Hi, we need the first machines for the children's rehab clinic we work with. It's a powered lower limb exoskeleton that takes a child who can't stand alone and walks them across a room. It has to stand by itself, with no crutches, rail or gantry. The children are 1.05 to 1.10 m tall and weigh up to 25 kg. Slow is fine, but a step should be at least 120 mm. For standing exercises the therapist wants each hip to go 60 degrees forward and each knee to bend 80. It's used indoors, on dry flat floors, for 2.5 hours on batteries that staff can swap and that we can buy anywhere. Nothing above 24 V near the child, please.

It must fit through a 700 mm door opening, stay under 1.35 m so the therapist sees over it, and weigh less than 50 kg. We lift it empty with a hoist whose hook fits a 25 mm eye. Adults will step on it, so each place for a foot must take 750 N. Whatever holds the child in at the waist must take 500 N downward at its front. If power fails or someone hits stop, it stays standing. Staff must then be able to push back a joint that has caught the child, and get the child out without tools.

We'll build two a year and want the parts of one to cost about €20,000. A small machine shop makes them. There's no money for moulds or dies, and one fitter does all the assembly, so keep special setting-up work low.

## Design

**1. Standing on one foot is the load case that sizes everything**

The machine must lift a foot without falling, so the common centre of mass has to move over the other foot first. I take 47 kg of machine and 25 kg of child. Each leg therefore needs roll at hip and ankle for the sway, and pitch at hip, knee and ankle for the step: five axes a leg, ten in all.

Hip and ankle are 550 mm apart. A sway of 13° moves the pelvis 550 × sin 13° = 124 mm. With the legs following in part, I estimate that the centre of mass ends 41 mm inside the standing platform's inner feet. Hips at 8° forward and 8° back give a step of 2 × 550 × sin 8° = 153 mm.

**2. Roll about the child's own hips**

The leg frames stand outside the child, 210 mm from the middle. Roll bearings in those planes would be simplest. But the cuff would then slide 148 × sin 13° = 33 mm along the thigh at each sway, and the standing hip would hold about 140 N·m.

I put the roll axes 62 mm from the middle, through the child's joints, with the bearings behind back and heel. The standing hip now holds 9.81 × (28 kg × 0.062 + 22 kg × 0.256) ≈ 72 N·m, for trunk and lifted leg.

**3. One size of leg**

For a child of 1.09 m, usual body proportions give a shin of 268 mm and a thigh of 267. I fix the links at 270 and 280. Telescopic links would need telescopic plates, actuators and covers for 50 mm of body height. Instead the footrest slides 80 mm on its post, and shoe and cuff locate the leg.

**4. Ten linear actuators of one family**

Compact rotary joints with strain-wave gears would look tidier, but ten of them would use up most of the €20,000. I buy linear actuators with one 18 V brushed motor (0.12 N·m), 7.5:1 spur gears, a ball screw and 100 mm of stroke. The eyes vary, and so does the screw's lead: 2 mm gives 2,400 N for the hips, 3 mm gives 1,500 N for the knees, and 4 mm gives 1,200 N for the ankles.

| Axis | Needs | Rated |
|---|---|---|
| Hip roll | 72 N·m on one leg | 160 |
| Hip pitch | 9.81 × 20 kg × 0.37 m = 73, leg held straight out | 2,400 N × 39.7 mm = 95 |
| Knee | 9.81 × 23 kg × 0.27 m = 61, squat on both legs with the knees at 80° | 1,500 N × 41.4 mm = 62 at the worst angle, 74 at 80° |
| Ankle pitch | 43 in that squat, estimate | 126 |
| Ankle roll | 46, estimate | 120 |

If the child puts half its weight on a leg held straight out, the hip needs about 125 N·m. That is above its rating and below its three-second peak of 142.

Both ankle actuators reach from shin to platform on ball eyes. The strut crosses the roll axis 129 mm behind the ankle, so it sets pitch alone. The other stands 152 mm outboard and sets roll. The strut's top stays well below the knee, out of the thigh's way when the knee bends.

**5. Staying up without power**

A ball screw runs backward under load, so every motor has a spring-applied 0.2 N·m brake. At the hip it holds 0.2 × 7.5 × 2π / 0.002 = 4,700 N, or 187 N·m at the worst angle. The stop button cuts the brakes' own rail, which the motors can't feed. A selector opens one brake at a time while it is held down, so one joint can be pushed back while the other nine hold.

**6. One pivot, used ten times**

A 46 mm knuckle turns on two opposed 32004 taper roller bearings and a 20 mm pin between two plates 50.8 mm apart. On one leg the floor's force passes about 130 mm inside the leg plane at the ankle: 706 N × 0.13 m = 92 N·m. The hip's pitch pivot carries more, the 140 N·m of section 2. Over some 36 mm between the bearings' pressure centres that is 3.9 kN each, against about 27 kN static. A sleeve between the cones, ground to suit each pivot, sets the preload; for that the fitter then only tightens a screw.

Each joint stops on an 8 mm pin in a curved slot, cut only in the plate away from the child.

**7. A platform that feels the floor**

Each platform stands on four load cells and nothing else. Rail, heel block and rib form an H that carries bearing and actuator forces to them; a bare 4.76 mm sole plate would bend between the cells.

The footrest post is the weak section under 750 N. The moment is 750 × 60 mm = 45 N·m, and between its slots (68 − 2 × 8.6) × 6.35² / 6 = 341 mm³ remain: 132 MPa, against 193 for 5052-H32. At the footrest's inner edge, 95 mm out, it is 209, so post and footrest are both 6.35 mm S355 steel, which yields at 355, for 1.7 kg more.

**8. Letting the child out**

A bent 6.35 mm hoop closes the waist. Its arms hook onto shoulder screws and are locked by two plungers. At 500 N each arm carries 250 N × 168 mm = 42 N·m. The section at the plunger's hole has 764 mm³, so 55 MPa. Pull both knobs and the hoop comes off forward; belt, cuffs and shoes open by hand.

**9. Power and wiring**

Two 18 V, 5 Ah slide packs hold 180 Wh. The controller ends a session at 16 V, with about 5 Wh left in each, so they last 2.4 hours at 70 W. Five identical two-axis driver boards sit beside their motors, so no motor lead crosses a leg joint. Looms cross hip and knee with slack, and the foot's leads hang in a loop across each ankle axis.

**Making**

- Leg plates, 7075, and back plates, 6061: laser cut, with pin holes reamed in pairs so that the pivots line up.
- Knuckles, 7075: milled from both faces, cross holes drilled in a jig.
- Pins, 42CrMo4: turned and ground.
- Backrest, hoop and cuff brackets, 5052, and footrests with their posts, S355: laser cut, and bent where they need it. The strut bracket is S355 too, because it is twisted.
- Covers, PA12: printed from powder. At two machines a year a mould can't pay, and hollow screw posts cost nothing extra. The thigh shell is two sections, glued.
- Pads: foam and rubber cut by laser.

**Assembly and service**

1. Press bearings, stop pins and dowels into the bare knuckles.
2. Build the pelvis between its two plates, with its electrics, back covers and backrest.
3. Build each platform with its roll housing.
4. Lay down a leg's inner plates with pins, knuckles and actuators, close with the outer plates, and fit sensors and boards.
5. Bolt on the platform and strut, lay the leg's looms, then fit cuff and covers, all but those of the thigh.
6. Hang the pelvis from the eye, bolt on the legs, fit the cowls, plug in the looms across the hips, and fit thigh covers, hoop and packs. Prove the stop circuit before a child gets in.

Fuses are behind a hatch with two screws. Thigh and shin covers come off with M4 screws.

**Check against the brief**

- Child's height: met with an offset. At 1.05 m, with the footrest lowest, the hip lies about 20 mm under its axis.
- 25 kg: to be tested, as is walking; the 41 mm of margin is an estimate.
- Standing alone: missed, since a light backward push tips it and someone has to stand behind.
- Step 120 mm: met, 153.
- Hip 60°, knee 80°: met, 70 and 90, each joint moving alone; a deep squat is to be tested.
- Door 700 mm: met when it is carried through, 622 over the ankle guards. It can't walk through, since its hips sway 124 mm to either side.
- Height 1.35 m: met, 1,205 mm to the top of the eye.
- Under 50 kg: to be weighed. My budget was 40 kg, and my sum of pieces is nearer 47 with the steel footrests and posts; longer heels add to that.
- Hoist: met with a DIN 580 M10 eye, 25 mm inside and rated for 230 kg. The machine tilts when hung, since the legs lie ahead of the eye.
- 2.5 hours: missed on one pair if 70 W proves right, which is to be tested. They take 175 Wh, and about 170 can be used, less from a worn pack; the packs slide out by hand. Each machine therefore comes with a second pair and a charger, and the charged pair is swapped in at a pause. Which make of pack the dock takes, and whether it is sold everywhere, is still to be settled. Under 24 V: met; full packs give 21 V and the regulator on the motor rail opens at 22.
- 750 N and 500 N: post and hoop hold by calculation, the post with the load at the footrest's inner edge (209 MPa of 355) and the hoop even with all of it on one arm (110 MPa of 193); the whole load paths are to be tested.
- Power loss and release: to be tested, but release without tools is missed if a fuse blows. The selector needs a charged pack and the 7.5 A fuse behind the hatch. If that fuse blows, no joint can be pushed back without tools, so the brakes need a hand release or the selector its own supply; neither is in the model yet. A joint released on a leg that stands alone gives way; how staff hold the machine first has to be worked out.
- €20,000: not costed; the parts must be priced before release. Brushed linear actuators, flat plates, repeated pivots and printed covers serve it.
- Little setting-up: not shown. Each of ten pivots needs a sleeve ground, an encoder zeroed and two limit switches set, and dowel holes are reamed in place; the hours have to be added up.

Weak spots:

- A backward push at the top tips it at about 90 N with the child and 50 N empty (estimates), so someone stands behind. The rear load cells must stand further back on longer heels: each 100 mm adds 706 × 0.1 / 1.2 = 59 N with the child. How far, and whether they then clear the floor in a step, has to be worked out.
- One hip rolled inward alone brings the platforms together at about 4°. The controller prevents that. If it fails, machine and child can trip, so the pelvis's driver board compares both hip angles too: once the legs lean 2° toward each other, its relay opens the brakes' rail, all ten brakes close, and every board that finds the rail dead switches its motors off. Otherwise the hip motors could push with 0.15 N·m against brakes of 0.2. Two hips running inward at 15°/s each cover the other 2° in 67 ms; whether the brakes close and stop the legs before the platforms meet is to be tested.
- The ankle has its whole roll range only between about 10° down and 11° up.

The model that follows still has the short heels, and no way to free a joint without tools once the 7.5 A fuse has blown. It can't be released before both are put right and tried.

design.py (build123d, millimetres) builds the pieces and their assembly, and ends with product, the parts list, where each made piece names the folder of its shop programs. Part 1 of 4:

FILE: design.py
"""Self-standing gait trainer for children: two legs of five axes, each moved by a linear actuator, under red shells.

The robot faces -y and its left leg is at +x. Shells are drawn for the left side; hand = -1 mirrors them.
"""

import math
from collections import defaultdict, namedtuple
from contextlib import contextmanager
from functools import cache

from build123d import *


LEFT, RIGHT = 1, -1
X, Y, Z = Vector(1, 0, 0), Vector(0, 1, 0), Vector(0, 0, 1)
CUT = Mode.SUBTRACT

# Skeleton
LEG_X = 210
ANKLE_Z, SHIN, THIGH = 100, 270, 280
KNEE_Z = ANKLE_Z + SHIN
HIP_Z = KNEE_Z + THIGH
ROLL_X = 62  # hip and ankle roll about lines through the child's own joints, one over the other, so that a sway leaves the child's leg its length
BACK_Y, HEEL_Y = 165, 64  # the roll bearings, behind the child's back and heel
HIP_ROLL, HIP_PITCH, KNEE, ANKLE_PITCH, ANKLE_ROLL = (-14, 14), (-20, 70), (0, 90), (-25, 15), (-14, 14)
OVERRUN = 2  # degrees from the end of a range to the hard stop

# Every pivot: a knuckle on two 32004 taper roller bearings (ISO 355), between two plates
PLATE, GAP, KNUCKLE_W, KNUCKLE_R = 6.35, 50.8, 46, 28
HALF = GAP / 2 + PLATE
FACE_GAP, SEAL_T, SHIM_D = (GAP - KNUCKLE_W) / 2, 0.3, 26
SHIM_T = FACE_GAP - SEAL_T
PIN_D, PIN_PLAY, PIN_HEAD_D, PIN_HEAD_T, PIN_SHORT, CAP_T = 20, 0.01, 28, 3, 0.5, 4.5
PIN_BORE, PIN_BORE_DEPTH = 12, 36
BEARING_D, BEARING_W, CUP_W, SHOULDER_D = 42, 15, 12, 36
SEAT_D = BEARING_D - 0.04  # R7: the cups turn under the load, in aluminium
SLEEVE_L = KNUCKLE_W - 2 * BEARING_W  # between the cones: it takes the pin screw's pull, and is ground to suit, for 0.02 of preload
STOP_R, STOP_D, STOP_L, STOP_DEPTH, VENT_D, LOBE_R, STOP_SLOT = 35, 8, 35, 18, 5, 8, 8.6  # the pin runs in the plate away from the child only
PRESS, M6_OVER = 0.01, 0.01  # a hole lies that much under a pin's nominal size, and an m6 pin that much over it
RING_D, RING_BORE, RING_T, RING_SEAT_D, RING_SEAT = 54, 44, 2.5, 54.1, 1  # the encoder's ring is centred in a recess, and zeroed against the hard stop
HEAD_R, HEAD_D, HEAD_ARM, HEAD_T = 24.5, 8, 11, 4
SWITCH_GAP, SWITCH_L, SWITCH_W, SWITCH_T, SWITCH_HOLE = 0.5, 18, 8, 6, 13
SWITCH_R = STOP_R + STOP_D / 2 + SWITCH_GAP
SWITCH_LEAD = 3  # degrees before the stop pin faces a switch: it is then 1.0 from the nose, of 1.2 assured. The trip is set by swinging the switch about its screw
HIP_FACE, ARM_W = LEG_X - KNUCKLE_W / 2 - ROLL_X, 26  # from the hip's roll axis to the face that the hip arm is screwed to
ANKLE_FACE = HEEL_Y + KNUCKLE_W / 2 - ARM_W  # from the ankle's pitch axis to the face that the roll housing is screwed to
DOWEL_D, DOWEL_L, LONG_DOWEL_L, DOWEL_IN, DOWEL_HOLE = 6, 16, 24, 10, 11  # each pair of holes is reamed with the pieces screwed together
DOWEL_TIGHT, DOWEL_SLIP = DOWEL_D - PRESS, DOWEL_D + 0.03
LEAD_IN, SHIM_BORE, SPACER_BORE, BALL_SPACER_BORE, CAP_SINK = 0.5, 20.5, 12.2, 8.2, 13.44  # the countersink takes ISO 10642 M6
PIN_THREAD, FRAME_THREAD, FOOT_THREAD, KNEE_THREAD, ARM_THREAD, POST_THREAD, TIE_THREAD, TRIM_THREAD = 15, 13, 14, 15, 15, 15, 16, 9  # depths

# Linear actuator: 195 to 295 between its eyes
SHUT, STROKE, ROD_D, EYE_R, EYE_W, EYE_D = 195, 100, 18, 12, 18, 12
CASE_W, CASE_FROM, CASE_TO, MOTOR_OFF, MOTOR_TO, TUBE_W, TUBE_TO, WIPER_TO = 38, 16, 44, 37, 136, 34, 165, 173
MOTOR_D, MOTOR_L, BRAKE_L = 38, 64, 18
NUT_D, NUT_L, NUT_FROM = 21, 15, 47
GUIDE_D, GUIDE_FROM = 24, 98  # the strut's rod runs in a bright tube from there on
BALL_D, BALL_W, BALL_BORE, BALL_EYE_R, BALL_EYE_W = 22, 18, 8, 15, 10.5  # wide-angle ball eyes, which tilt 22 degrees
ANCHOR_BALL_D, ANCHOR_EYE_R, ANCHOR_EYE_W = 24, 16, 17  # a broad ball eye, which tilts only 4 degrees between its spacers and so keeps the motor off the shin plates
LEVER_HOLE, LEVER_SINK_D, LEVER_SINK = EYE_D + 0.03, 19.05, 5
LEVER_GRIP = KNUCKLE_W - 2 * LEVER_SINK
LEVER, LEVER_R, CLEVIS_W, CLEVIS_FROM = 60, 13, 18.5, 30
ROLL_TIP, ROLL_FORK_D, ROLL_FORK_DEPTH = (70, 30), 80, 14  # the hip roll's lever, outward and upward from its axis
HIP_LEVER_AT, KNEE_LEVER_AT = 151, -53  # degrees from +y toward +z
HIP_ANCHOR, KNEE_ANCHOR, ANKLE_ANCHOR, ROLL_ANCHOR = (-72, 410), (80, 602), (-62, 338), (60, 895)
SPACER_D, STANDOFF_D, ANCHOR_PLAY, ANCHOR_LONG, WASHER_T = 18, 16, 0.03, 0.5, 1.6
STRUT_Y, STRUT_TOP, STRUT_FOOT = 129, 282, 23
STRUT_SPACERS, STEEL_T, STEEL_R, BRACKET_FLAT, BRACKET_ANGLE = (15, 8), 7.94, 15, 30, 45

# Fixings in the leg plates, as (y, z)
THIGH_STANDOFFS, SHIN_STANDOFFS = [(-6, 582), (10, 442)], [(14, 222)]
KNEE_SCREWS, KNEE_DOWELS, KNEE_STEP = [(10, 322), (10, 256), (21, 289)], [(10, 306), (10, 272)], 332
THIGH_CLIPS, SHIN_CLIPS, CLIP_H, CLIP_ARM = [(1, 603, 1), (1, 415, -1)], [(1.5, 317, -1), (22, 162, -1)], 14, 11  # with the side on which the screw lies
THIGH_POSTS, INNER_POSTS = [(-56, 432), (-58, 538), (54, 540)], [(-58, 538), (-58, 512)]
SHIN_POSTS, POD_POSTS = [(-60, 300), (-58, 190)], [(-40, 286), (42, 252)]
GUARD_POSTS = [SHIN_POSTS[1], POD_POSTS[0]]
CUFF_SCREWS = [(-34, 458), (-34, 486)]
THIGH_BOARD, SHIN_BOARD, BACK_BOARD = (-10, 510), (-7, 222), (0, 702)
BOARD_W, BOARD_L, BOARD_T, BOARD_EDGE, BOARD_LIFT = 70, 100, 1.6, 5, 6
LOOM_PLUG, MOTOR_PLUG, BUS_PLUG, SENSOR_PLUGS = (11, 50), (-12, 50), (23, 33), [(31, 36), (31, 26.5), (31, 17)]  # on a board, once for either half
SOLE_PLUGS = [(31, -5), (25, -5), (25, 5), (31, 5)]
LOOM_PLUG_ROOM = 27  # an XT60 plug needs that much beyond the board's edge to go on; its clip stands at least 12 further
ARM_SCREWS, DOWEL_PITCH = (26, 39), 26  # along and across an arm
ARM_FROM, HEEL_ARM_FROM, HEEL_ARM_H, HEEL_ARM_CLIP, ARM_SINK_D, ARM_SINK = 32, 45, 30, 104, 14, 8.5

# Platform, as (x, y)
RUBBER_T, SENSOR_D, SENSOR_H, SENSOR_STUD, SOLE_T = 2, 25, 5, 14, 4.76  # it stands on four load cells with rubber under them, and on nothing else
UNDER_Z = RUBBER_T + SENSOR_H
SOLE_Z = UNDER_Z + SOLE_T
SOLE = [(26, -202, 6), (196, -167, 20), (252, -123, 40), (291, -46, 60), (297, 40, 80), (272, 150, 40), (240, 183, 20), (70, 211, 20), (26, 211, 8)]
# Rail, heel block and rib form an H, which takes the roll bearing's load and the forces of both actuators to the four cells
RAIL_W, RAIL_H, RAIL_Y, RAIL_SCREWS, TIE_PITCH = 15.875, 22.225, (-187, 205), (-130, -60, 14, 64, 110, 155), 34
RAIL_X = ROLL_X - BALL_W / 2 - STRUT_SPACERS[1] - RAIL_W / 2
POST_BALL, POST_T, POST_W, POST_SCREWS = (214, ANKLE_ANCHOR[0], 92), 12, 38.1, 24  # where the ankle's roll actuator meets the platform
POST_X = POST_BALL[0] + BALL_W / 2 + STRUT_SPACERS[1] + POST_T / 2
HEEL_H, HEEL_T, HEEL_SCREWS, HEEL_SCREW_PITCH = 30, 12, (84, 214), 30
HEEL_FROM, HEEL_TO = RAIL_X + RAIL_W / 2, POST_X + POST_T / 2
CHEEK_X, CHEEK_Z, CHEEK_W, CHEEK_SCREWS = 74, 22, 56, 40
RIB_W, RIB_H, RIB_Y, RIB_SCREWS = 12.7, 19.05, (-96, 140), (-48, 0, 64, 104)
RIB_X = HEEL_TO + RIB_W / 2
SOLE_SENSORS = [(RAIL_X, RAIL_Y[0] + 9), (RIB_X, RIB_Y[0] + 9), (RAIL_X, RAIL_Y[1] - 9), (RIB_X, RIB_Y[1] - 9)]
SOLE_CLIP = (156, 144)
TOE_SCREWS, GUARD_SCREWS, HEEL_COVER_SCREWS = [(58, -122), (110, -165), (186, -128)], [(274, -52), (282, 20), (272, 100)], [(106, 114), (116, 166), (200, 166)]
FIN_SCREWS = (38, 94)  # along the rail
# Shoe and cuff hold the child's leg within 7 of the plane of the pitch axes. Thigh and shin are built to one size, as their shells are: for a child of 1.04 to 1.14 m,
# whose knee and ankle lie within 30 of the axes with the footrest at its lowest, and within 16 at 1.09 m. The footrest is raised for a short leg.
REST_X, REST_Y, REST_Z, REST_T, REST_W, REST_L = 128, -39, 89, 6.35, 92, 130
REST_TRAVEL, REST_RISE, REST_PITCH, NECK_W = (-35, 45), 30, 38, 8.4  # a DIN 603 M8 bolt runs in each slot
REST_POST_Y, REST_POST_W = -11, 68  # the post stands behind the shin shell's fin
REST_FEET = [(96, REST_POST_Y - 24), (96, REST_POST_Y + 24), (70, REST_POST_Y)]
SHOE_X, TOE_OUT, SHOE_SCREWS = 71, 5, 66

# Trunk, as (x, z)
FRONT_Y, REAR_Y, TOP_Z = BACK_Y - HALF, BACK_Y + HALF, 1160
BACK_W, BACK_FOOT, BACK_STANDOFFS = 194, 582, [(0, 598), (0, 752), (0, 1005)]
EYE_BLOCK_W, EYE_BLOCK_H, EYE_SCREWS = 60, 25.4, 40
SHEET, SHEET_R, BRACKET_T, BRACKET_R, HEAD_REST_T = 3.04, 3.5, 4.76, 6, 2.28
PANEL_Y, PANEL_W, PANEL_FOOT = 122, 204, 562  # below that only the foam hangs, and the struts swing under the metal
PANEL_SCREWS, HEAD_SCREWS = [(-28, 612), (28, 612), (-24, 758), (24, 758), (-76, 990), (76, 990)], [(0, 1040), (0, 1118)]
HOOP_Z, HOOP_W, HOOP_H, HOOP_T, HOOP_TILT, HOOP_REACH = 806, 240, 28, 6.35, 14, 178
HOOP_R, HOOP_FACET, HOOP_BEND = 16, 12, 45  # each corner is two bends, so that the first arm clears the brake's ram
# Each arm of the hoop hooks onto a shoulder screw and is held by a plunger: both knobs are pulled, and the hoop comes off forward
HOOP_Y, HOOP_HOOK, HOOP_LOCK, HOOP_TAIL, HOOP_PLAY, HOOP_OFF = 70, 40, -10, 10, 0.3, 60  # along the arm from HOOP_Y
HOOP_BRACKET_T, HOOP_BRACKET_SCREWS, HOOK_D, HOOK_L, HOOK_THREAD = 12, (4, 44), 8, 8, 11
PLUNGER_THREAD, PLUNGER_D, LOCK_D, PLUNGER_STROKE, PLUNGER_H = 12, 6, 6.3, 7, 12
HINGE_X, HINGE_Z, HINGE_R, HINGE_H, LEAF_T, LEAF_HOLES = 112, 988, 6, 64, 2, (19, 44)
WING_RANGE, WING_SET = (-85, 70), {RIGHT: 42, LEFT: -85}  # degrees forward of the backrest
COWL_POSTS = [(200, 56), (198, 98)]  # as (x, y), on the hip arm
# Skirt and flap are round about the hip's axis and stay tucked into the thigh shell over its whole range, so that no edge meets an edge
COWL_X, SKIRT_W, SKIRT_R, SKIRT_TO, ROOF_SLOPE, ROOF_FROM = 128, 24, 88, 40, 17, -48  # the skirt ends 40 degrees under the level
FLAP_T, FLAP_R, FLAP_ANGLE, FLAP_FLAT, FLAP_WRAP, TONGUE_R, TONGUE_ANGLE, TONGUE_FLAT = 3, 12, 37, 4, 33, 40, 26, 16
GUSSET_LEAN, GUSSET_BEND, GUSSET_ANGLE, GUSSET_R = 22, 38, 46, 6
CAP_SCREWS = [(-56, 1137), (56, 1137)]
SHELF_Y, SHELF_Z, SHELF_SCREWS = 249, 948, [(-50, 972), (50, 972)]
PACK_L, PACK_W, PACK_H, PACK_Y, PACK_X, DOCK_T, DOCK_SCREWS = 115, 75, 62, 261, {RIGHT: -106, LEFT: 48}, 14, (-38, 12)
LOWER_COVER_POSTS, UPPER_COVER_POSTS = [(-24, 604), (24, 604), (-84, 840), (84, 840)], [(-66, 1024), (66, 1024)]
HATCH_W, HATCH_H, HATCH_Z, HATCH_LAP, HATCH_SCREWS = 128, 58, 984, 3, 144  # fuses and terminal strip are reached through it
JUNCTION, JUNCTION_SCREWS = (-178, 760), 50
GROMMET_D, SHELF_HOLE_D, SHELF_HOLE = 7, 24, (-28, 230)
INSERT_D, INSERT_L, CLAMP_T, KNOB_L = 6, 6, 6, 10  # a heat-set insert M5 takes the knob
LOOM_CLAMP, LOOM_D, CLAMP_SCREWS = (196, 176, 872), 22, [(88, 874), (88, 918)]
BOOT_AT, BOOT_Z, COLLAR_D, COLLAR_H, HOSE_CLIP_W = (203, 12), 782, 26, 12, 9
LOOM_EXIT, LINE_X, LINE_Y = (260, 1004), (-40, -51, -62), 213  # where the looms leave the upper back cover
LOOM_WAY, FUSE_Y = Z.rotate(Axis.X, -80), 262
CUFF_Y, CUFF_Z, BAND_SCREWS, BUCKLE_SCREWS, CRADLE_SCREWS = -58, 475, [(68, 475), (92, 475)], [(68, 408), (68, 496)], [(112, 460), (112, 490)]
TAIL_X, TAIL_Z, STRAP_TOP = 65, (429, 454), 499
BELT_X, BELT_Z, BELT_W, BELT_T, BELT_FRONT, BELT_RISE, BELT_LAP = 88, 676, 38, 2, -68, 40, 120  # round a pelvis of 172 by 138

# Bought electrical units: length, width, height, pitch of the two screws; and where each sits
CONTROLLER, INERTIAL, CONVERTER, CONTACTOR, FUSE_BOX = (96, 64, 22, 112), (30, 30, 12, 42), (46, 32, 18, 58), (40, 36, 42, 54), (42, 30, 28, 54)
SHUNT, SHUNT_AT = (80, 36, 30, 92), (0, 972)  # between the back plates, on the front one, which cools it
CONTROLLER_AT, INERTIAL_AT, CONVERTER_AT, CONTACTOR_X, FUSE_X, EAR_T = (0, 812), (0, 636), (0, 1040), 36, -28, 3
BUTTON_D, STOP_X, MAIN_X, RELEASE_X, DESK = 22, -28, 10, 43, ((284, 1030), (222, 1092))  # 22 mm panel holes (IEC 60947-5-1)

# Shells, printed in PA12
WALL, POST_D, POST_BORE, POST_FLOOR, BOSS_D, PILOT_D = 2.4, 14, 9, 3, 10, 2.8
SEAM_W, SEAM_DEPTH = 1.6, 0.8
SHIN_PANEL_SCREWS = [(231, -97, 176), (231, -99, 252)]

PITCH = {3: 0.5, 4: 0.7, 5: 0.8, 6: 1, 8: 1.25, 10: 1.5, 12: 1.5}  # M12 is the plunger's fine thread
CORE = {3: 2.5, 4: 3.3, 5: 4.2, 6: 5, 8: 6.8, 10: 8.5, 12: 10.5}
CLEAR = {3: 3.4, 4: 4.5, 5: 5.5, 6: 6.6, 8: 9, 10: 11}


# ---------------------------------------------------------------- sketches and features


def polar(r, angle, about=(0, 0)):
    return about[0] + r * math.cos(math.radians(angle)), about[1] + r * math.sin(math.radians(angle))


def grid(about, du, dv):
    """The corners of a rectangle du by dv; two points if one of them is 0."""
    return sorted({(about[0] + i * du / 2, about[1] + j * dv / 2) for i in (-1, 1) for j in (-1, 1)})


def boss(at, r):
    """A node of an outline: the outline runs anticlockwise round this circle."""
    return *at, 0, r


def both_sides(nodes):
    """An outline that is symmetric about u = 0, from its right half."""
    return nodes + [(-n[0], *n[1:]) for n in reversed(nodes) if n[0]]


def outline(nodes):
    """A closed wire through corners (u, v), rounded corners (u, v, radius) and bosses."""
    nodes = [(Vector(n[0], n[1]), *(*n, 0, 0)[2:4]) for n in nodes]
    lines = []
    for (a, _, ra), (b, _, rb) in zip(nodes, nodes[1:] + nodes[:1]):
        out = (b - a).normalized().rotate(Axis.Z, -math.degrees(math.acos((ra - rb) / (b - a).length)))
        lines.append([a + out * ra, b + out * rb, out.cross(-Z)])
    arcs = []
    for k, (at, radius, wrap) in enumerate(nodes):
        before, after = lines[k - 1], lines[k]
        back = radius * math.tan(math.radians(before[2].get_angle(after[2])) / 2)
        if radius:
            before[1], after[0] = at - before[2] * back, at + after[2] * back
        arcs.append([Edge.make_tangent_arc(before[1], before[2], after[0])] if radius or wrap else [])
    return Wire([edge for arc, (a, b, _) in zip(arcs, lines) for edge in (*arc, Edge.make_line(a, b))])


def facing(plane, nodes, way):
    face = Face(plane * outline(nodes))
    return face if face.normal_at().dot(way) > 0 else -face


def plan(nodes, z=0):
    return facing(Plane.XY.offset(z), nodes, Z)


def side(nodes, x):
    return facing(Plane.YZ.offset(x), nodes, X)


def front(nodes, y):
    return facing(Plane.XZ.offset(-y), nodes, Y)


def oblong(u0, u1, v0, v1, r=0):
    return [(u0, v0, r), (u1, v0, r), (u1, v1, r), (u0, v1, r)]


def block(x0, x1, y0, y1, z0, z1):
    return Solid.make_box(x1 - x0, y1 - y0, z1 - z0, Plane((x0, y0, z0)))


def rod(at, way, d, length):
    return Solid.make_cylinder(d / 2, length, Plane(at, z_dir=way))


def turned(profile, at=(0, 0, 0), way=Z):
    """The solid that a profile of (radius, height) sweeps about an axis."""
    return Plane(at, z_dir=way) * Solid.revolve(front(profile, 0), 360, Axis.Z)


def holes(spots, d):
    """Round holes in the sketch at hand."""
    with Locations(*spots):
        Circle(d / 2, mode=CUT)


def drill(spots, way, d, depth):
    add([rod(at, way, d, depth) for at in spots], mode=CUT)


def tap(spots, way, size, depth):
    """Blind tapped holes, drilled three pitches deeper than the thread."""
    core, deep = CORE[size] / 2, depth + 3 * PITCH[size]
    add([turned([(0, 0), (size / 2, 0), (size / 2, depth), (core, depth), (core, deep), (0, deep + 0.6 * core)], at, way) for at in spots], mode=CUT)


def handed(hand, about=Plane.YZ):
    if hand == RIGHT:
        mirror(about=about, mode=Mode.REPLACE)


Blank = namedtuple("Blank", "flat thickness bends", defaults=[()])  # bends: (u of the bend line, angle, inside radius)


def k_factor(radius, t):
    return 0.38 if radius <= t else 0.43 if radius <= 3 * t else 0.5


def allowance(angle, radius, t):
    return math.radians(abs(angle)) * (radius + k_factor(radius, t) * t)


def fold(blank):
    """Adds a sheet piece to the part at hand: the face at u = 0 lies on z = 0, and a positive angle folds up."""
    flat, t, bends = blank
    face = flat.face()
    strip = lambda a, b: face.intersect(plan(oblong(min(a, b), max(a, b), -2000, 2000))).faces()
    begins = lambda bend: bend[0] - math.copysign(allowance(*bend[1:], t) / 2, bend[0])
    wings = {way: sorted((b for b in bends if b[0] * way > 0), key=lambda b: abs(b[0])) for way in (-1, 1)}
    solids = [Solid.extrude(f, Z * t) for f in strip(*(begins(wing[0]) if wing else way * 2000 for way, wing in wings.items()))]
    for way, wing in wings.items():
        place = Location()
        for bend, following in zip(wing, wing[1:] + [None]):
            _, angle, radius = bend
            start, run = begins(bend), way * allowance(angle, radius, t)
            axis = Vector(start, 0, t + radius if angle > 0 else -radius)
            turn = lambda share: place * Pos(axis) * Rot(0, -way * angle * share, 0) * Pos(-axis)
            spans = [face.intersect(Edge.make_line((start + run * k / 6, -2000), (start + run * k / 6, 2000))).edges()[0] for k in range(7)]
            cuts = [side(oblong(*sorted(v.Y for v in span.vertices()), 0, t), start) for span in spans]
            if abs(spans[0].length - spans[-1].length) < 1e-6:
                solids.append(place * Solid.revolve(cuts[0], abs(angle), Axis(axis, -Y * way * angle)))
            else:
                solids.append(Solid.make_loft([turn(k / 6) * cut.outer_wire() for k, cut in enumerate(cuts)]))
            place = turn(1) * Pos(-run, 0, 0)
            solids += [place * Solid.extrude(f, Z * t) for f in strip(start + run, begins(following) if following else way * 2000)]
    add(solids)


def inset(nodes, by):
    """The corners of an anticlockwise outline, moved inward."""
    moved = []
    for a, b, c in zip(nodes[-1:] + nodes, nodes, nodes[1:] + nodes[:1]):
        n, m = (Z.cross(Vector(q[0] - p[0], q[1] - p[1]).normalized()) for p, q in ((a, b), (b, c)))
        at = Vector(b[0], b[1]) + (n + m) * (by / (1 + n.dot(m)))
        moved.append((at.X, at.Y, max(b[2] - math.copysign(by, n.cross(m).Z), 0.5)))
    return moved


def ribbon(nodes, t):
    """The outline of a strip that runs along these corners, with its thickness to their left."""
    ends = [Vector(a[:2]) + Z.cross((Vector(b[:2]) - Vector(a[:2])).normalized()) * way * t for a, b, way in ((nodes[0], nodes[1], 1), (nodes[-1], nodes[-2], -1))]
    return nodes + [(ends[1].X, ends[1].Y), *inset(nodes, t)[-2:0:-1], (ends[0].X, ends[0].Y)]


def skin(rows, wall=0, ends=(0, 0), ruled=False):
    """A smooth body through rows of (z, corners). With a wall: the room inside it, its first and last row shifted by ends."""
    shifts = [ends[0], *[0] * (len(rows) - 2), ends[1]]
    return Solid.make_loft([Pos(0, 0, z + shift) * outline(inset(nodes, wall)) for (z, nodes), shift in zip(rows, shifts)], ruled)


def sink(rows, outlines, back, ends=(-1, 1)):
    """Sinks seams and flutes, drawn as seen from the front, into the shell at hand, as far back as that y."""
    under = skin(rows, SEAM_DEPTH, ends)
    for nodes in outlines:
        add(Solid.extrude(front(nodes, back), Y * (-250 - back)).cut(under), mode=CUT)


def screw_posts(room, spots, way):
    """Hollows the shell at hand, and leaves hollow posts that stand on the frame at spots and take M4 screws."""
    add(room.cut(*[rod(at, way, POST_D, 150) for at in spots]), mode=CUT)
    drill(spots, way, CLEAR[4], POST_FLOOR)
    drill([Vector(at) + way * POST_FLOOR for at in spots], way, POST_BORE, 150)


# ---------------------------------------------------------------- pivots

# centre: in the plates' sketch; stop: where the stop pin lies; swing: how it moves; head: where the encoder is read, and to which side its screw lies
Pivot = namedtuple("Pivot", "centre stop swing head head_side")
HIP_PIVOT = Pivot((0, HIP_Z), 270, HIP_PITCH, 0, 0)
KNEE_PIVOT = Pivot((0, KNEE_Z), 75, KNEE, 38, 1)
ANKLE_PIVOT = Pivot((0, ANKLE_Z), 90, (-ANKLE_PITCH[1], -ANKLE_PITCH[0]), 152, -1)
HEEL_PIVOT = Pivot((ROLL_X, ANKLE_Z), 0, ANKLE_ROLL, 310, -1)
ROLL_PIVOTS = {hand: Pivot((hand * ROLL_X, HIP_Z), 270, HIP_ROLL, 90 + 90 * hand, hand) for hand in (LEFT, RIGHT)}
KNEE_EYE = polar(LEVER, KNEE_LEVER_AT, KNEE_PIVOT.centre)


def switch_angles(pivot):
    return [pivot.stop + end + way * (OVERRUN / 2 + SWITCH_LEAD) for end, way in zip(pivot.swing, (-1, 1))]


def head_spots(pivot):
    probe = polar(HEAD_R, pivot.head, pivot.centre)
    return probe, polar(HEAD_ARM, pivot.head + 90 * pivot.head_side, probe)


def pivot_holes(pivot, outer):
    """In a plate's sketch: the pin's hole; in the outer plate also the slot that stops the joint, and the seats of read head and limit switches."""
    holes([pivot.centre], PIN_D)
    if not outer:
        return
    past = OVERRUN - math.degrees((STOP_SLOT - STOP_D) / 2 / STOP_R)
    first, last = pivot.stop + pivot.swing[0] - past, pivot.stop + pivot.swing[1] + past
    SlotArc(Edge.make_three_point_arc(*(polar(STOP_R, a, pivot.centre) for a in (first, (first + last) / 2, last))), STOP_SLOT, mode=CUT)
    probe, screw = head_spots(pivot)
    holes([probe], HEAD_D + 0.2)
    holes([screw, *(polar(SWITCH_R + SWITCH_HOLE, a, pivot.centre) for a in switch_angles(pivot))], 3)


def clip_screws(clips):
    return [(y + way * CLIP_ARM, z) for y, z, way in clips]


def board_screws(centre, upright=True):
    pitch = (BOARD_W - 2 * BOARD_EDGE, BOARD_L - 2 * BOARD_EDGE)
    return grid(centre, *(pitch if upright else pitch[::-1]))


# ---------------------------------------------------------------- leg frame


def sheet_piece(blank):
    with BuildPart() as piece:
        fold(blank)
    return piece.part


def thigh_plate_blank(outer):
    with BuildSketch() as flat:
        add(plan([boss(KNEE_PIVOT.centre, 33), (27, 440, 20), (66, 530, 30), boss(KNEE_ANCHOR, 15), (46, 660, 14), boss(HIP_PIVOT.centre, 22), (-32, 600, 10), (-20, 574, 8),
                  (-24, 564, 5), (-46, 562, 10), (-68, 546, 8), boss(HIP_ANCHOR, 15), (-60, 372, 8), (-36, 368, 8)]))
        add(plan([(-22, 462, 6), (10, 462, 6), (26, 544, 6), (-44, 544, 6), (-44, 498, 6), (-22, 498, 6)]), mode=CUT)
        add(plan([(14, 562, 6), (54, 556, 6), (62, 590, 6), (44, 612, 6), (14, 588, 6)]), mode=CUT)
        pivot_holes(HIP_PIVOT, outer)
        pivot_holes(KNEE_PIVOT, outer)
        holes([HIP_ANCHOR, KNEE_ANCHOR], EYE_D)
        holes(THIGH_STANDOFFS, CLEAR[6])
        if outer:
            holes(THIGH_POSTS + clip_screws(THIGH_CLIPS), 4)
            holes(board_screws(THIGH_BOARD), 3)
        else:
            holes(CUFF_SCREWS, 6)
            holes(INNER_POSTS, 4)
    return Blank(flat.sketch, PLATE)


def shin_plate_blank(outer):
    with BuildSketch() as flat:
        add(plan([boss(ANKLE_PIVOT.centre, 32), (31, 180, 30), (52, 248, 20), (54, 296, 20), boss(KNEE_EYE, 13), (4, 333, 10), (-20, 333, 20), boss(ANKLE_ANCHOR, 14),
                  (-67, 182, 10), (-38, 160, 20)]))
        add(plan([(-54, 202, 6), (-26, 188, 6), (-2, 188, 6), (-2, 256, 6), (-54, 256, 6)]), mode=CUT)
        pivot_holes(ANKLE_PIVOT, outer)
        holes([ANKLE_ANCHOR, KNEE_EYE], EYE_D)
        holes(SHIN_STANDOFFS + KNEE_SCREWS, CLEAR[6])
        holes(KNEE_DOWELS, DOWEL_SLIP)
        if outer:
            holes(SHIN_POSTS + POD_POSTS + clip_screws(SHIN_CLIPS), 4)
            holes(board_screws(SHIN_BOARD), 3)
        else:
            holes(GUARD_POSTS, 4)
    return Blank(flat.sketch, PLATE)


def make_thigh_plate(outer):
    return sheet_piece(thigh_plate_blank(outer))


def make_shin_plate(outer):
    return sheet_piece(shin_plate_blank(outer))


def knuckle(nodes, stop):
    """The body of a knuckle about the z axis, with its two bearing seats. Either face takes the encoder's ring and the stop pin, for the left leg or the right."""
    extrude(plan(nodes, -KNUCKLE_W / 2), KNUCKLE_W)
    seat, face = SEAT_D / 2, KNUCKLE_W / 2
    floor = face - RING_SEAT
    half = [(SHOULDER_D / 2, face - BEARING_W), (seat, face - BEARING_W), (seat, floor - LEAD_IN), (seat + LEAD_IN, floor), (RING_SEAT_D / 2, floor), (RING_SEAT_D / 2, face), (0, face)]
    add(turned(half + [(r, -z) for r, z in reversed(half)]), mode=CUT)
    for way in (1, -1):
        drill([(*polar(STOP_R, stop), -way * face)], Z * way, STOP_D - PRESS, STOP_DEPTH)
    drill([(*polar(STOP_R, stop), -face)], Z, VENT_D, KNUCKLE_W)


def clevis(tip, slot):
    """The fork at the tip of a lever, with the hole of its pin, whose head and screw are sunk."""
    add(slot, mode=CUT)
    drill([(*tip, -KNUCKLE_W / 2)], Z, LEVER_HOLE, KNUCKLE_W)
    for way in (1, -1):
        drill([(*tip, way * LEVER_GRIP / 2)], Z * way, LEVER_SINK_D, LEVER_SINK)


def dowel_holes(spots, way, d):
    r, depth = d / 2, DOWEL_HOLE
    add([turned([(0, 0), (r, 0), (r, depth), (0, depth + 0.6 * r)], at, way) for at in spots], mode=CUT)


def on_face(x, along, across):
    return [(x, v, w) for w, v in grid((0, 0), along, across)]


def arm_seat(x):
    """The threads and dowel holes in the face of a knuckle that an arm is screwed to."""
    tap(on_face(x, *ARM_SCREWS), -X, 8, ARM_THREAD)
    dowel_holes(on_face(x, DOWEL_PITCH, 0), -X, DOWEL_TIGHT)


def stepped_arm(start, middle, heads):
    """Thins a knuckle's arm from start on, and drills it for screws and dowels about middle; heads: the way along z in which the screws' heads point."""
    face, screws = KNUCKLE_W / 2, grid((middle, 0), *ARM_SCREWS)
    add(block(start, middle + face, -KNUCKLE_R, KNUCKLE_R, ARM_W - face, face), mode=CUT)
    drill([(*at, -face) for at in screws], Z, CLEAR[8], ARM_W)
    drill([(*at, ARM_W * (heads > 0) - face) for at in screws], -Z * heads, ARM_SINK_D, ARM_SINK)
    drill([(*at, -face) for at in grid((middle, 0), DOWEL_PITCH, 0)], Z, DOWEL_SLIP, ARM_W)


HIP_TIP, ROLL_FORK = polar(LEVER, HIP_LEVER_AT), polar(ROLL_FORK_D / 2 - ROLL_FORK_DEPTH, 90, ROLL_TIP)


def make_hip_arm(hand):
    """Carries the thigh, and reaches back over the knee actuator's eye to the roll housing. x is the robot's y, and z its x."""
    end = BACK_Y + KNUCKLE_W / 2
    with BuildPart() as arm:
        knuckle([boss(polar(STOP_R, HIP_PIVOT.stop), LOBE_R), boss((0, 0), KNUCKLE_R), (34, 0, 10), (114, 0, 14), (140, -KNUCKLE_R, 10), (end, -KNUCKLE_R, 4),
                 (end, KNUCKLE_R, 4), (-20, KNUCKLE_R, 30), boss(HIP_TIP, LEVER_R), (-30, 2, 10), boss((0, 0), KNUCKLE_R)], HIP_PIVOT.stop)
        clevis(HIP_TIP, block(-100, -CLEVIS_FROM, -60, 60, -CLEVIS_W / 2, CLEVIS_W / 2))
        stepped_arm(ARM_FROM, BACK_Y, 1)
        tap([(y, KNUCKLE_R, x - LEG_X) for x, y in COWL_POSTS], -Y, 4, TRIM_THREAD)
        handed(hand, Plane.XY)
    return arm.part


KNEE_FOOT = 246 - KNEE_Z
KNEE_OUTLINE = [(0, KNEE_FOOT, 8), (20, KNEE_FOOT, 8), (32, KNEE_FOOT + 44, 12), (20, KNEE_FOOT + 62, 12), (20, -34, 10), boss((0, 0), KNUCKLE_R),
                boss(polar(STOP_R, KNEE_PIVOT.stop), LOBE_R), boss((0, 0), KNUCKLE_R), (0, -32, 10)]


def make_knee_block():
    """Its foot fills the gap between the shin plates; its knuckle turns between the thigh plates."""
    with BuildPart() as knee:
        knuckle(KNEE_OUTLINE, KNEE_PIVOT.stop)
        add(Solid.extrude(plan(KNEE_OUTLINE, -GAP / 2), Z * GAP).cut(block(-60, 60, KNEE_STEP - KNEE_Z, 60, -GAP, GAP)))
        for way in (Z, -Z):
            tap([Vector(y, z - KNEE_Z) - way * GAP / 2 for y, z in KNEE_SCREWS], way, 6, KNEE_THREAD)
            dowel_holes([Vector(y, z - KNEE_Z) - way * GAP / 2 for y, z in KNEE_DOWELS], way, DOWEL_TIGHT)
    return knee.part


def make_ankle_link():
    """Carries the shin, and is screwed to the arm of the roll housing behind it."""
    with BuildPart() as link:
        knuckle([(ANKLE_FACE, -KNUCKLE_R, 2), (ANKLE_FACE, KNUCKLE_R, 2), (18, KNUCKLE_R, 10), boss(polar(STOP_R, ANKLE_PIVOT.stop), LOBE_R), boss((0, 0), KNUCKLE_R)], ANKLE_PIVOT.stop)
        arm_seat(ANKLE_FACE)
    return link.part


def make_hip_roll_housing():
    """Reaches out from between the back plates to the hip arm; its actuator stands in the fork half-way."""
    stop = ROLL_PIVOTS[LEFT].stop
    with BuildPart() as housing:
        knuckle([(HIP_FACE, -KNUCKLE_R, 2), (HIP_FACE, KNUCKLE_R, 2), (92, KNUCKLE_R, 10), boss(ROLL_TIP, LEVER_R), (42, 18, 10), boss((0, 0), KNUCKLE_R), boss(polar(STOP_R, stop), LOBE_R),
                 (32, -8, 10), (86, -8, 10), (102, -KNUCKLE_R, 10)], stop)
        clevis(ROLL_TIP, rod((*ROLL_FORK, -CLEVIS_W / 2), Z, ROLL_FORK_D, CLEVIS_W))
        arm_seat(HIP_FACE)
    return housing.part


def make_ankle_roll_housing():
    """Turns behind the child's heel; its arm reaches out to the ankle link."""
    middle, half = LEG_X - ROLL_X, KNUCKLE_W / 2
    edge = [(middle + half, KNUCKLE_R, 4), (middle - half - 2, KNUCKLE_R, 6), (middle - half - 16, HEEL_ARM_H / 2, 10), (32, HEEL_ARM_H / 2, 10)]
    with BuildPart() as housing:
        knuckle([*edge, boss((0, 0), KNUCKLE_R), *((u, -v, r) for u, v, r in reversed(edge))], HEEL_PIVOT.stop)
        stepped_arm(HEEL_ARM_FROM, middle, -1)
        tap([(HEEL_ARM_CLIP, 0, -half)], Z, 4, TRIM_THREAD)
    return housing.part


def revolved(profile):
    with BuildPart() as piece:
        revolve(front(profile, 0), Axis.Z)
    return piece.part


def make_joint_pin():
    r, length, bore = (PIN_D - PIN_PLAY) / 2, 2 * HALF - PIN_SHORT, PIN_BORE / 2
    with BuildPart() as pin:
        revolve(front([(0, -PIN_HEAD_T), (PIN_HEAD_D / 2 - 1, -PIN_HEAD_T), (PIN_HEAD_D / 2, 1 - PIN_HEAD_T), (PIN_HEAD_D / 2, 0), (r, 0), (r, length - 1), (r - 1, length), (0, length)], 0), Axis.Z)
        add(turned([(0, 0), (bore, 0), (bore, PIN_BORE_DEPTH), (0, PIN_BORE_DEPTH + 0.6 * bore)], (0, 0, -PIN_HEAD_T)), mode=CUT)
        tap([(0, 0, length)], -Z, 6, PIN_THREAD)
    return pin.part


def make_pin_cap():
    r, hole, sink = PIN_HEAD_D / 2, CLEAR[6] / 2, CAP_SINK / 2
    return revolved([(hole, 0), (r, 0), (r, CAP_T - 1), (r - 1, CAP_T), (sink, CAP_T), (hole, CAP_T - sink + hole)])


def ring(outside, bore, length):
    with BuildPart() as piece:
        with BuildSketch():
            Circle(outside / 2)
            Circle(bore / 2, mode=CUT)
        extrude(amount=length)
    return piece.part


def make_shim():
    return ring(SHIM_D, SHIM_BORE, SHIM_T)


def make_cone_sleeve():
    return ring(SHIM_D, SHIM_BORE, SLEEVE_L)


def make_eye_pin(grip):
    """Carries an actuator's eye between two plates or in a fork; its washer seats on its end, so that the screw never draws the cheeks onto the eye."""
    r, head, length = (EYE_D - ANCHOR_PLAY) / 2, SPACER_D / 2, grip + ANCHOR_LONG
    with BuildPart() as pin:
        revolve(front([(0, -PIN_HEAD_T), (head - 1, -PIN_HEAD_T), (head, 1 - PIN_HEAD_T), (head, 0), (r, 0), (r, length - 1), (r - 1, length), (0, length)], 0), Axis.Z)
        tap([(0, 0, length)], -Z, 6, FRAME_THREAD)
    return pin.part


def make_anchor_spacer():
    """Two of these keep an actuator's eye in the middle of its pin."""
    return ring(SPACER_D, SPACER_BORE, (GAP - CLEVIS_W) / 2)


def make_standoff():
    with BuildPart() as standoff:
        Cylinder(STANDOFF_D / 2, GAP)
        chamfer(standoff.edges().filter_by(GeomType.CIRCLE), LEAD_IN)
        for way in (Z, -Z):
            tap([-way * GAP / 2], way, 6, FRAME_THREAD)
    return standoff.part


def make_ball_spacer(length):
    """Its neck is no wider than the ball's face, and leaves the eye its whole tilt."""
    return revolved([(BALL_SPACER_BORE / 2, 0), (9, 0), (9, length - 7), (6.3, length - 4), (6.3, length), (BALL_SPACER_BORE / 2, length)])


BRACKET_Y = STRUT_Y - BALL_W / 2 - STRUT_SPACERS[0]  # the rear face of the strut bracket


def strut_bracket_blank(hand):
    """u runs back along the shin plate, slants behind the child's calf toward the strut, and ends across it; v is the height."""
    run, outside, slant = allowance(BRACKET_ANGLE, STEEL_R, STEEL_T), STEEL_R + STEEL_T, math.radians(BRACKET_ANGLE)
    between = (BRACKET_Y - BRACKET_FLAT - outside) / math.cos(slant)
    first, second = BRACKET_FLAT + run / 2, BRACKET_FLAT + 1.5 * run + between
    eye = second + run / 2 + LEG_X - HALF - outside - between * math.sin(slant) - ROLL_X
    with BuildSketch() as flat:
        add(plan([(-4, 246, 6), (first + 14, 246, 20), boss((eye, STRUT_TOP), 11), (first + 14, 308, 20), (22, 308, 4), (22, 332, 6), (-4, 332, 6)]))
        add(plan([boss((first + 38, 278), 11), boss((second - 30, 280), 7)]), mode=CUT)
        holes(KNEE_SCREWS, CLEAR[6])
        holes(KNEE_DOWELS, DOWEL_SLIP)
        holes([(eye, STRUT_TOP)], 8)
    return Blank(flat.sketch, STEEL_T, [(u, -BRACKET_ANGLE * hand, STEEL_R) for u in (first, second)])


def make_strut_bracket(hand):
    return sheet_piece(strut_bracket_blank(hand))


# ---------------------------------------------------------------- platform

RIB_SPOTS = [(RIB_X, y) for y in RIB_SCREWS] + [(RAIL_X, y) for y in RAIL_SCREWS]
HEEL_SPOTS = [at for x in HEEL_SCREWS for at in grid((x, HEEL_Y), 0, HEEL_SCREW_PITCH)]
POST_SPOTS = grid((POST_X, POST_BALL[1]), 0, POST_SCREWS)
RAIL_TIES, RIB_TIES, POST_TIE = grid((HEEL_Y, RAIL_H / 2), TIE_PITCH, 0), grid((HEEL_Y, HEEL_T / 2), TIE_PITCH, 0), (POST_BALL[1], 11)  # y, and height over the sole plate
COVER_SPOTS = TOE_SCREWS + GUARD_SCREWS + HEEL_COVER_SCREWS
CHEEK_DOWEL = (CHEEK_X, SOLE_Z + CHEEK_Z)
CHEEK_SPOTS = grid(CHEEK_DOWEL, CHEEK_SCREWS, 0)


def sole_plate_blank():
    with BuildSketch() as flat:
        add(plan(SOLE))
        for window in (oblong(146, 228, -30, 24, 12), oblong(62, 176, -96, -62, 12), oblong(76, 172, -152, -114, 12), oblong(176, 232, 104, 152, 12), oblong(ROLL_X - 11, ROLL_X + 13, STRUT_Y - 16, STRUT_Y + 16, 6)):
            add(plan(window), mode=CUT)
        holes(RIB_SPOTS + HEEL_SPOTS + POST_SPOTS + REST_FEET + SOLE_SENSORS, CLEAR[6])
        holes(COVER_SPOTS, CLEAR[4])
        holes([polar(CLIP_ARM, 90, SOLE_CLIP)], 4)
    return Blank(flat.sketch, SOLE_T)


def rubber_sole_blank():
    with BuildSketch() as flat:
        Circle(SENSOR_D / 2)
    return Blank(flat.sketch, RUBBER_T)


def make_sole_plate():
    return sheet_piece(sole_plate_blank())


def make_rubber_sole():
    return sheet_piece(rubber_sole_blank())


RIB_TAPS, RAIL_TAPS = ([y for x, y in RIB_SPOTS + SOLE_SENSORS if x == line] for line in (RIB_X, RAIL_X))


def make_sole_rib():
    with BuildPart() as rib:
        extrude(front(oblong(-RIB_W / 2, RIB_W / 2, 0, RIB_H), RIB_Y[0]), RIB_Y[1] - RIB_Y[0])
        drill([(0, y, 0) for y in RIB_TAPS], Z, 6, RIB_H)
        drill([(-RIB_W / 2, *at) for at in (*RIB_TIES, POST_TIE)], X, CLEAR[6], RIB_W)
    return rib.part


def make_sole_rail():
    """Runs along the platform's inner edge; the strut's foot is bolted to its side."""
    with BuildPart() as rail:
        extrude(front(oblong(-RAIL_W / 2, RAIL_W / 2, 0, RAIL_H), RAIL_Y[0]), RAIL_Y[1] - RAIL_Y[0])
        drill([(0, y, 0) for y in RAIL_TAPS], Z, 6, RAIL_H)
        drill([(-RAIL_W / 2, *at) for at in RAIL_TIES], X, CLEAR[8], RAIL_W)
        drill([(-RAIL_W / 2, STRUT_Y, STRUT_FOOT - SOLE_Z)], X, 8, RAIL_W)
        tap([(0, y, RAIL_H) for y in FIN_SCREWS], -Z, 4, TRIM_THREAD)
    return rail.part


def make_heel_block():
    """Carries the cheeks beside the rail, and reaches under the roll housing's arm to the rib; x is the robot's, and y the height."""
    shoulder = CHEEK_X + CHEEK_W / 2
    thick, thin = ([(x, 0, w) for _, w in grid((0, 0), 0, HEEL_SCREW_PITCH)] for x in HEEL_SCREWS)
    with BuildPart() as heel:
        extrude(plan([(HEEL_FROM, 0), (HEEL_TO, 0), (HEEL_TO, HEEL_T), (shoulder + 22, HEEL_T, 20), (shoulder, HEEL_H, 4), (HEEL_FROM, HEEL_H)], -GAP / 2), GAP)
        tap(thick, Y, 6, FOOT_THREAD)
        drill(thin, Y, 6, HEEL_T)
        tap([(HEEL_FROM, v, y - HEEL_Y) for y, v in RAIL_TIES], X, 8, TIE_THREAD)
        tap([(HEEL_TO, v, y - HEEL_Y) for y, v in RIB_TIES], -X, 6, FOOT_THREAD)
        for way in (Z, -Z):
            tap([Vector(x, CHEEK_Z) - way * GAP / 2 for x, _ in CHEEK_SPOTS], way, 6, FRAME_THREAD)
            dowel_holes([Vector(CHEEK_X, CHEEK_Z) - way * GAP / 2], way, DOWEL_TIGHT)
    return heel.part


def heel_cheek_blank(outer):
    """The rear cheek is wider, for the stop and the switches."""
    near, far, foot = CHEEK_X - CHEEK_W / 2, CHEEK_X + CHEEK_W / 2, CHEEK_DOWEL[1] - 10
    with BuildSketch() as flat:
        add(plan([(near, foot, 2), (far, foot, 2), (far, 50, 10), *[(ROLL_X + 61, ANKLE_Z - 26, 6), (ROLL_X + 61, ANKLE_Z + 26, 6)] * outer, boss(HEEL_PIVOT.centre, KNUCKLE_R), (near, 50, 10)]))
        pivot_holes(HEEL_PIVOT, outer)
        holes(CHEEK_SPOTS, CLEAR[6])
        holes([CHEEK_DOWEL], DOWEL_SLIP)
    return Blank(flat.sketch, PLATE)


def make_heel_cheek(outer):
    return sheet_piece(heel_cheek_blank(outer))


POST_EYE = (0, POST_BALL[2] - SOLE_Z)


def make_roll_post():
    """Stands on the sole plate against the rib, under the shin's actuator."""
    with BuildPart() as post:
        extrude(plan([(-POST_W / 2, 0), (POST_W / 2, 0), (POST_W / 2, 22, 20), boss(POST_EYE, 10), (-POST_W / 2, 22, 20)], -POST_T / 2), POST_T)
        drill([(*POST_EYE, -POST_T / 2)], Z, 8, POST_T)
        drill([(0, POST_TIE[1], -POST_T / 2)], Z, 6, POST_T)
        tap([(*at, 0) for at in grid((0, 0), POST_SCREWS, 0)], Y, 6, POST_THREAD)
    return post.part


REST_R = 10


def footrest_post_blank():
    """u runs down the upright from the lowest place of the screws, then inward along the sole."""
    start = REST_Z + REST_RISE + REST_TRAVEL[0] - SOLE_Z - PLATE - REST_R
    end = start + allowance(90, REST_R, PLATE)
    travel, along = REST_TRAVEL[1] - REST_TRAVEL[0], lambda x: end + REST_X - REST_R - x
    with BuildSketch() as flat:
        add(plan(oblong(-travel - 11, along(60), -REST_POST_W / 2, REST_POST_W / 2, 8)))
        with Locations(*grid((-travel / 2, 0), 0, REST_PITCH)):
            SlotOverall(travel + 8.2, 8.6, mode=CUT)
        holes([(along(x), y - REST_POST_Y) for x, y in REST_FEET], 6)
    return Blank(flat.sketch, PLATE, [((start + end) / 2, 90, REST_R)])


def footrest_blank(hand):
    """u runs outward across the tread from the middle of the shoe, then up the flange."""
    start = REST_X - REST_T - REST_R - SHOE_X
    end = start + allowance(90, REST_R, REST_T)
    screws, flange = end + REST_RISE - REST_R, REST_POST_Y - REST_Y
    near, far = flange - REST_POST_W / 2, flange + REST_POST_W / 2
    with BuildSketch() as flat:
        inner = REST_X - REST_W - SHOE_X
        add(plan([(inner, -REST_L / 2, 24), (start - 6, -REST_L / 2, 16), (start - 6, near, 4), (screws + 16, near, 8), (screws + 16, far, 8), (inner, far, 24)]))
        with Locations(*grid((screws, flange), 0, REST_PITCH)):  # for the bolts' square necks
            Rectangle(NECK_W + 0.4, NECK_W + 0.4, mode=CUT)
        with Locations(*grid((0, 0), 0, SHOE_SCREWS)):  # the shoe is turned out in these
            SlotOverall(14, CLEAR[5], mode=CUT)
    return Blank(flat.sketch, REST_T, [((start + end) / 2, 90 * hand, REST_R)])


def make_footrest_post():
    return sheet_piece(footrest_post_blank())


def make_footrest(hand):
    return sheet_piece(footrest_blank(hand))

# ---------------------------------------------------------------- back frame

EYE_SPOTS = grid((0, TOP_Z - EYE_BLOCK_H / 2), EYE_SCREWS, 0)
JUNCTION_SPOTS = grid(JUNCTION, 0, JUNCTION_SCREWS)
HOOP_BRACKET_X = HOOP_W / 2 - HOOP_PLAY - HOOP_BRACKET_T / 2
HOOP_SPOTS = [(way * HOOP_BRACKET_X, HOOP_Z + dz) for way in (-1, 1) for dz in HOOP_BRACKET_SCREWS]


def back_plate_sketch(outer):
    """What the front and the rear plate have in common."""
    add(plan(both_sides([(BACK_W / 2, BACK_FOOT, 8), (BACK_W / 2, 940, 20), (88, 1012, 20), (66, 1048, 30), (66, 1150, 8), (40, TOP_Z, 8)])))
    for way in (-1, 1):
        for window in (oblong(10, 80, 680, 726, 6), [(38, 744, 6), (76, 744, 6), (76, 798, 6), (10, 798, 6), (10, 772, 6), (38, 772, 6)], [(10, 826, 6), (72, 826, 6), (72, 860, 6), (42, 874, 6), (42, 918, 6), (74, 932, 6), (74, 956, 6), (10, 956, 6)]):
            add(plan([(way * u, v, r) for u, v, r in window]), mode=CUT)
        add(plan(oblong(*sorted((way * 12, way * 46)), 1056, 1122, 8)), mode=CUT)
        pivot_holes(ROLL_PIVOTS[way], outer)
    holes(grid((0, ROLL_ANCHOR[1]), 2 * ROLL_ANCHOR[0], 0), EYE_D)
    holes(BACK_STANDOFFS + EYE_SPOTS, CLEAR[6])


def front_plate_blank():
    with BuildSketch() as flat:
        add(plan(both_sides([(90, HOOP_Z - 40), (122, HOOP_Z - 10, 8), (122, HOOP_Z + 54, 6), (90, HOOP_Z + 70)])))  # the ears of the hoop's brackets
        back_plate_sketch(False)
        holes(PANEL_SCREWS + HEAD_SCREWS, 5)
        holes(HOOP_SPOTS, CLEAR[6])
        holes(CAP_SCREWS + grid(SHUNT_AT, SHUNT[3], 0), 4)
    return Blank(flat.sketch, PLATE)


def rear_plate_blank():
    with BuildSketch() as flat:
        add(plan([boss(JUNCTION_SPOTS[1], 9), boss(JUNCTION_SPOTS[0], 9), (-150, 744, 20), (-90, 744), (-90, 772), (-150, 772, 20)]))  # the arm of the junction box
        back_plate_sketch(True)
        holes(board_screws(BACK_BOARD, False), 3)
        holes(grid(CONTROLLER_AT, CONTROLLER[3], 0) + grid(INERTIAL_AT, INERTIAL[3], 0) + grid(CONVERTER_AT, CONVERTER[3], 0), 4)
        holes(SHELF_SCREWS + LOWER_COVER_POSTS + UPPER_COVER_POSTS + CLAMP_SCREWS, 4)
        holes(JUNCTION_SPOTS, CLEAR[4])
    return Blank(flat.sketch, PLATE)


def make_front_plate():
    return sheet_piece(front_plate_blank())


def make_rear_plate():
    return sheet_piece(rear_plate_blank())


def make_eye_block():
    with BuildPart() as eye:
        extrude(plan(oblong(-EYE_BLOCK_W / 2, EYE_BLOCK_W / 2, -GAP / 2, GAP / 2)), EYE_BLOCK_H)
        drill([(0, 0, 0)], Z, 10, EYE_BLOCK_H)
        for way in (Y, -Y):
            tap([Vector(x, 0, EYE_BLOCK_H / 2) - way * GAP / 2 for x, _ in EYE_SPOTS], way, 6, FRAME_THREAD)
    return eye.part


DOCK_SPOTS = {hand: [(PACK_X[hand] + hand * u, PACK_Y) for u in DOCK_SCREWS] for hand in (RIGHT, LEFT)}


def shelf_blank():
    """u runs forward from the middle of the shelf, then up the rear plate; v is the robot's x."""
    start = SHELF_Y - REAR_Y - BRACKET_T - BRACKET_R
    end = start + allowance(90, BRACKET_R, BRACKET_T)
    up = lambda z: end + z - SHELF_Z - BRACKET_R
    with BuildSketch() as flat:
        add(plan([(-38, -132, 8), (start - 14, -132, 8), (start - 14, -66, 3), (up(984), -66, 6), (up(984), 66, 6), (start - 14, 66, 3), (start - 14, 96, 8), (-38, 96, 8)]))
        holes([(up(z), x) for x, z in SHELF_SCREWS] + [(SHELF_Y - y, x) for spots in DOCK_SPOTS.values() for x, y in spots], CLEAR[4])
        holes(grid((0, CONTACTOR_X), CONTACTOR[3], 0) + grid((SHELF_Y - FUSE_Y, FUSE_X), 0, FUSE_BOX[3]), 4)
        holes([(SHELF_Y - SHELF_HOLE[1], SHELF_HOLE[0])], SHELF_HOLE_D)  # for the cables
    return Blank(flat.sketch, BRACKET_T, [((start + end) / 2, 90, BRACKET_R)])


def make_battery_shelf():
    return sheet_piece(shelf_blank())


def make_panel_spacer():
    return ring(12, CLEAR[5], FRONT_Y - PANEL_Y - SHEET)


def make_driver_board():
    with BuildPart() as board:
        with BuildSketch():
            RectangleRounded(BOARD_W, BOARD_L, 3)
            holes(board_screws((0, 0)), 3.2)
            holes(grid((MOTOR_PLUG[0], 0), 7.7, BOARD_L - 9.2), 3)  # the pegs of the Micro-Fit sockets
        extrude(amount=BOARD_T)
    return board.part


# ---------------------------------------------------------------- what the child leans on

HINGE_Y = PANEL_Y + SHEET + HINGE_R
HINGE_SPOTS = grid((HINGE_X - LEAF_HOLES[0], HINGE_Z), 0, LEAF_HOLES[1])
PAD_T, PELVIC_T, LUMBAR_T, LINER_T, SCREW_POCKET = 10, 20, 25, 6, 11


def backrest_blank():
    with BuildSketch() as flat:
        add(plan(both_sides([(PANEL_W / 2 - 3, PANEL_FOOT, 12), (PANEL_W / 2, 590, 40), (PANEL_W / 2, 1014, 6), (50, 1050, 10), (40, 1126, 10)])))
        holes(PANEL_SCREWS + HEAD_SCREWS, CLEAR[5])
        with Locations(*grid((0, BELT_Z), 2 * BELT_X - BELT_T, 0)):
            SlotOverall(BELT_W + 6, BELT_T + 2, rotation=90, mode=CUT)
        holes([(way * x, z) for way in (-1, 1) for x, z in HINGE_SPOTS], 3)
    return Blank(flat.sketch, SHEET)


def pad_blank(nodes, thickness):
    """A foam pad, with pockets for the heads of the screws that it covers."""
    with BuildSketch() as flat:
        add(plan(nodes))
        holes(PANEL_SCREWS, SCREW_POCKET)
    return Blank(flat.sketch, thickness)


def back_pad_blank():
    return pad_blank([(14, 742, 3), (89, 764, 4), (89, 1008, 3), (76, 1013, 3), (14, 969, 4)], PAD_T)


def lumbar_pad_blank():
    """Two of these, one on the other, meet the child's sacrum 72 behind the hip's axis."""
    return pad_blank(oblong(-84, 84, 654, 702, 6), LUMBAR_T)


def hip_pad_blank():
    """Lines the cowl toward the child; u is the robot's y."""
    with BuildSketch() as flat:
        add(plan([(10, 616, 14), (104, 600, 10), (104, 722, 10), (10, 712, 14)]))
    return Blank(flat.sketch, PAD_T)


def pelvic_pad_blank():
    return pad_blank(both_sides([(PANEL_W / 2 - 7, 485, 12), (PANEL_W / 2 - 1, 590, 3)]), PELVIC_T)


HEAD_FLAT, HEAD_BEND_R, HEAD_ANGLE, HEAD_WING = 50, 45, 62, 42


def head_blank(radius, t, rim, d):
    """The head rest or its liner: flat in the middle, with both sides rolled forward."""
    run = allowance(HEAD_ANGLE, radius, t)
    end = HEAD_FLAT + run + HEAD_WING - rim
    with BuildSketch() as flat:
        add(plan(both_sides([(0, 996 + rim, 2), (HEAD_FLAT - 1, 1034 + rim, 1), (end, 1014 + rim, 4), (end, 1086 - rim, 6), (0, 1146 - rim, 8)])))
        holes(HEAD_SCREWS, d)
    return Blank(flat.sketch, t, [(way * (HEAD_FLAT + run / 2), HEAD_ANGLE, radius) for way in (-1, 1)])


def head_rest_blank():
    return head_blank(HEAD_BEND_R + LINER_T, HEAD_REST_T, 1, CLEAR[5])


def head_pad_blank():
    return head_blank(HEAD_BEND_R, LINER_T, 0, SCREW_POCKET)


def wing_blank(hand):
    """u runs out from the hinge; the tip is folded back."""
    with BuildSketch() as flat:
        add(plan([(10, 936, 3), (36, 938, 6), (94, 1000, 6), (138, 1000, 4), (138, 1102, 2), (118, 1086, 6), (92, 1086, 6), (10, 1040, 3)]))
        holes(grid((LEAF_HOLES[0], HINGE_Z), 0, LEAF_HOLES[1]), 3)
        holes([(128, 1078)], 6)
    return Blank(flat.sketch, SHEET, [(107, -125 * hand, SHEET_R)])


def wing_pad_blank():
    with BuildSketch() as flat:
        add(plan([(14, 952, 3), (34, 950, 4), (86, 1006, 4), (86, 1066, 3), (14, 1030, 3)]))
    return Blank(flat.sketch, LINER_T)


HOOK_AT, LOCK_AT = (polar(u, HOOP_TILT, (HOOP_Y - FRONT_Y, 0)) for u in (HOOP_HOOK, HOOP_LOCK))


def make_hoop_bracket():
    """Stands forward from the front plate; x is the robot's y."""
    with BuildPart() as bracket:
        extrude(plan([(0, HOOP_BRACKET_SCREWS[0] - 10), (0, HOOP_BRACKET_SCREWS[1] + 7), (-22, HOOP_BRACKET_SCREWS[1] + 7, 6), boss(LOCK_AT, HOOP_H / 2)], -HOOP_BRACKET_T / 2), HOOP_BRACKET_T)
        tap([(0, v, 0) for v in HOOP_BRACKET_SCREWS], -X, 6, FRAME_THREAD)
        drill([(*HOOK_AT, -HOOP_BRACKET_T / 2)], Z, 6, HOOP_BRACKET_T)
        drill([(*LOCK_AT, -HOOP_BRACKET_T / 2)], Z, LOCK_D, HOOP_BRACKET_T)
    return bracket.part


def hoop_blank():
    corner, run = HOOP_R + polar(HOOP_FACET, HOOP_BEND)[0], allowance(HOOP_BEND, HOOP_R, HOOP_T)
    start = HOOP_W / 2 - corner
    end = start + 2 * run + HOOP_FACET
    hook, lock = (end + HOOP_REACH - HOOP_T - corner + u for u in (HOOP_HOOK, HOOP_LOCK))
    tip, r = hook + HOOP_TAIL, HOOK_D / 2 + 0.15
    with BuildSketch() as flat:
        add(plan(oblong(-tip, tip, -HOOP_H / 2, HOOP_H / 2, 4)))
        for way in (-1, 1):  # the hooks, with flared mouths
            add(plan([(way * u, v) for u, v in ((hook, -r), (tip - 4, -r), (tip + 1, -r - 2), (tip + 1, r + 2), (tip - 4, r), (hook, r))]), mode=CUT)
        holes(grid((0, 0), 2 * hook, 0), 2 * r)
        holes(grid((0, 0), 2 * lock, 0), PLUNGER_THREAD)
    return Blank(flat.sketch, HOOP_T, [(way * u, HOOP_BEND, HOOP_R) for u in (end - run / 2, start + run / 2) for way in (-1, 1)])


BELLY_T = 3
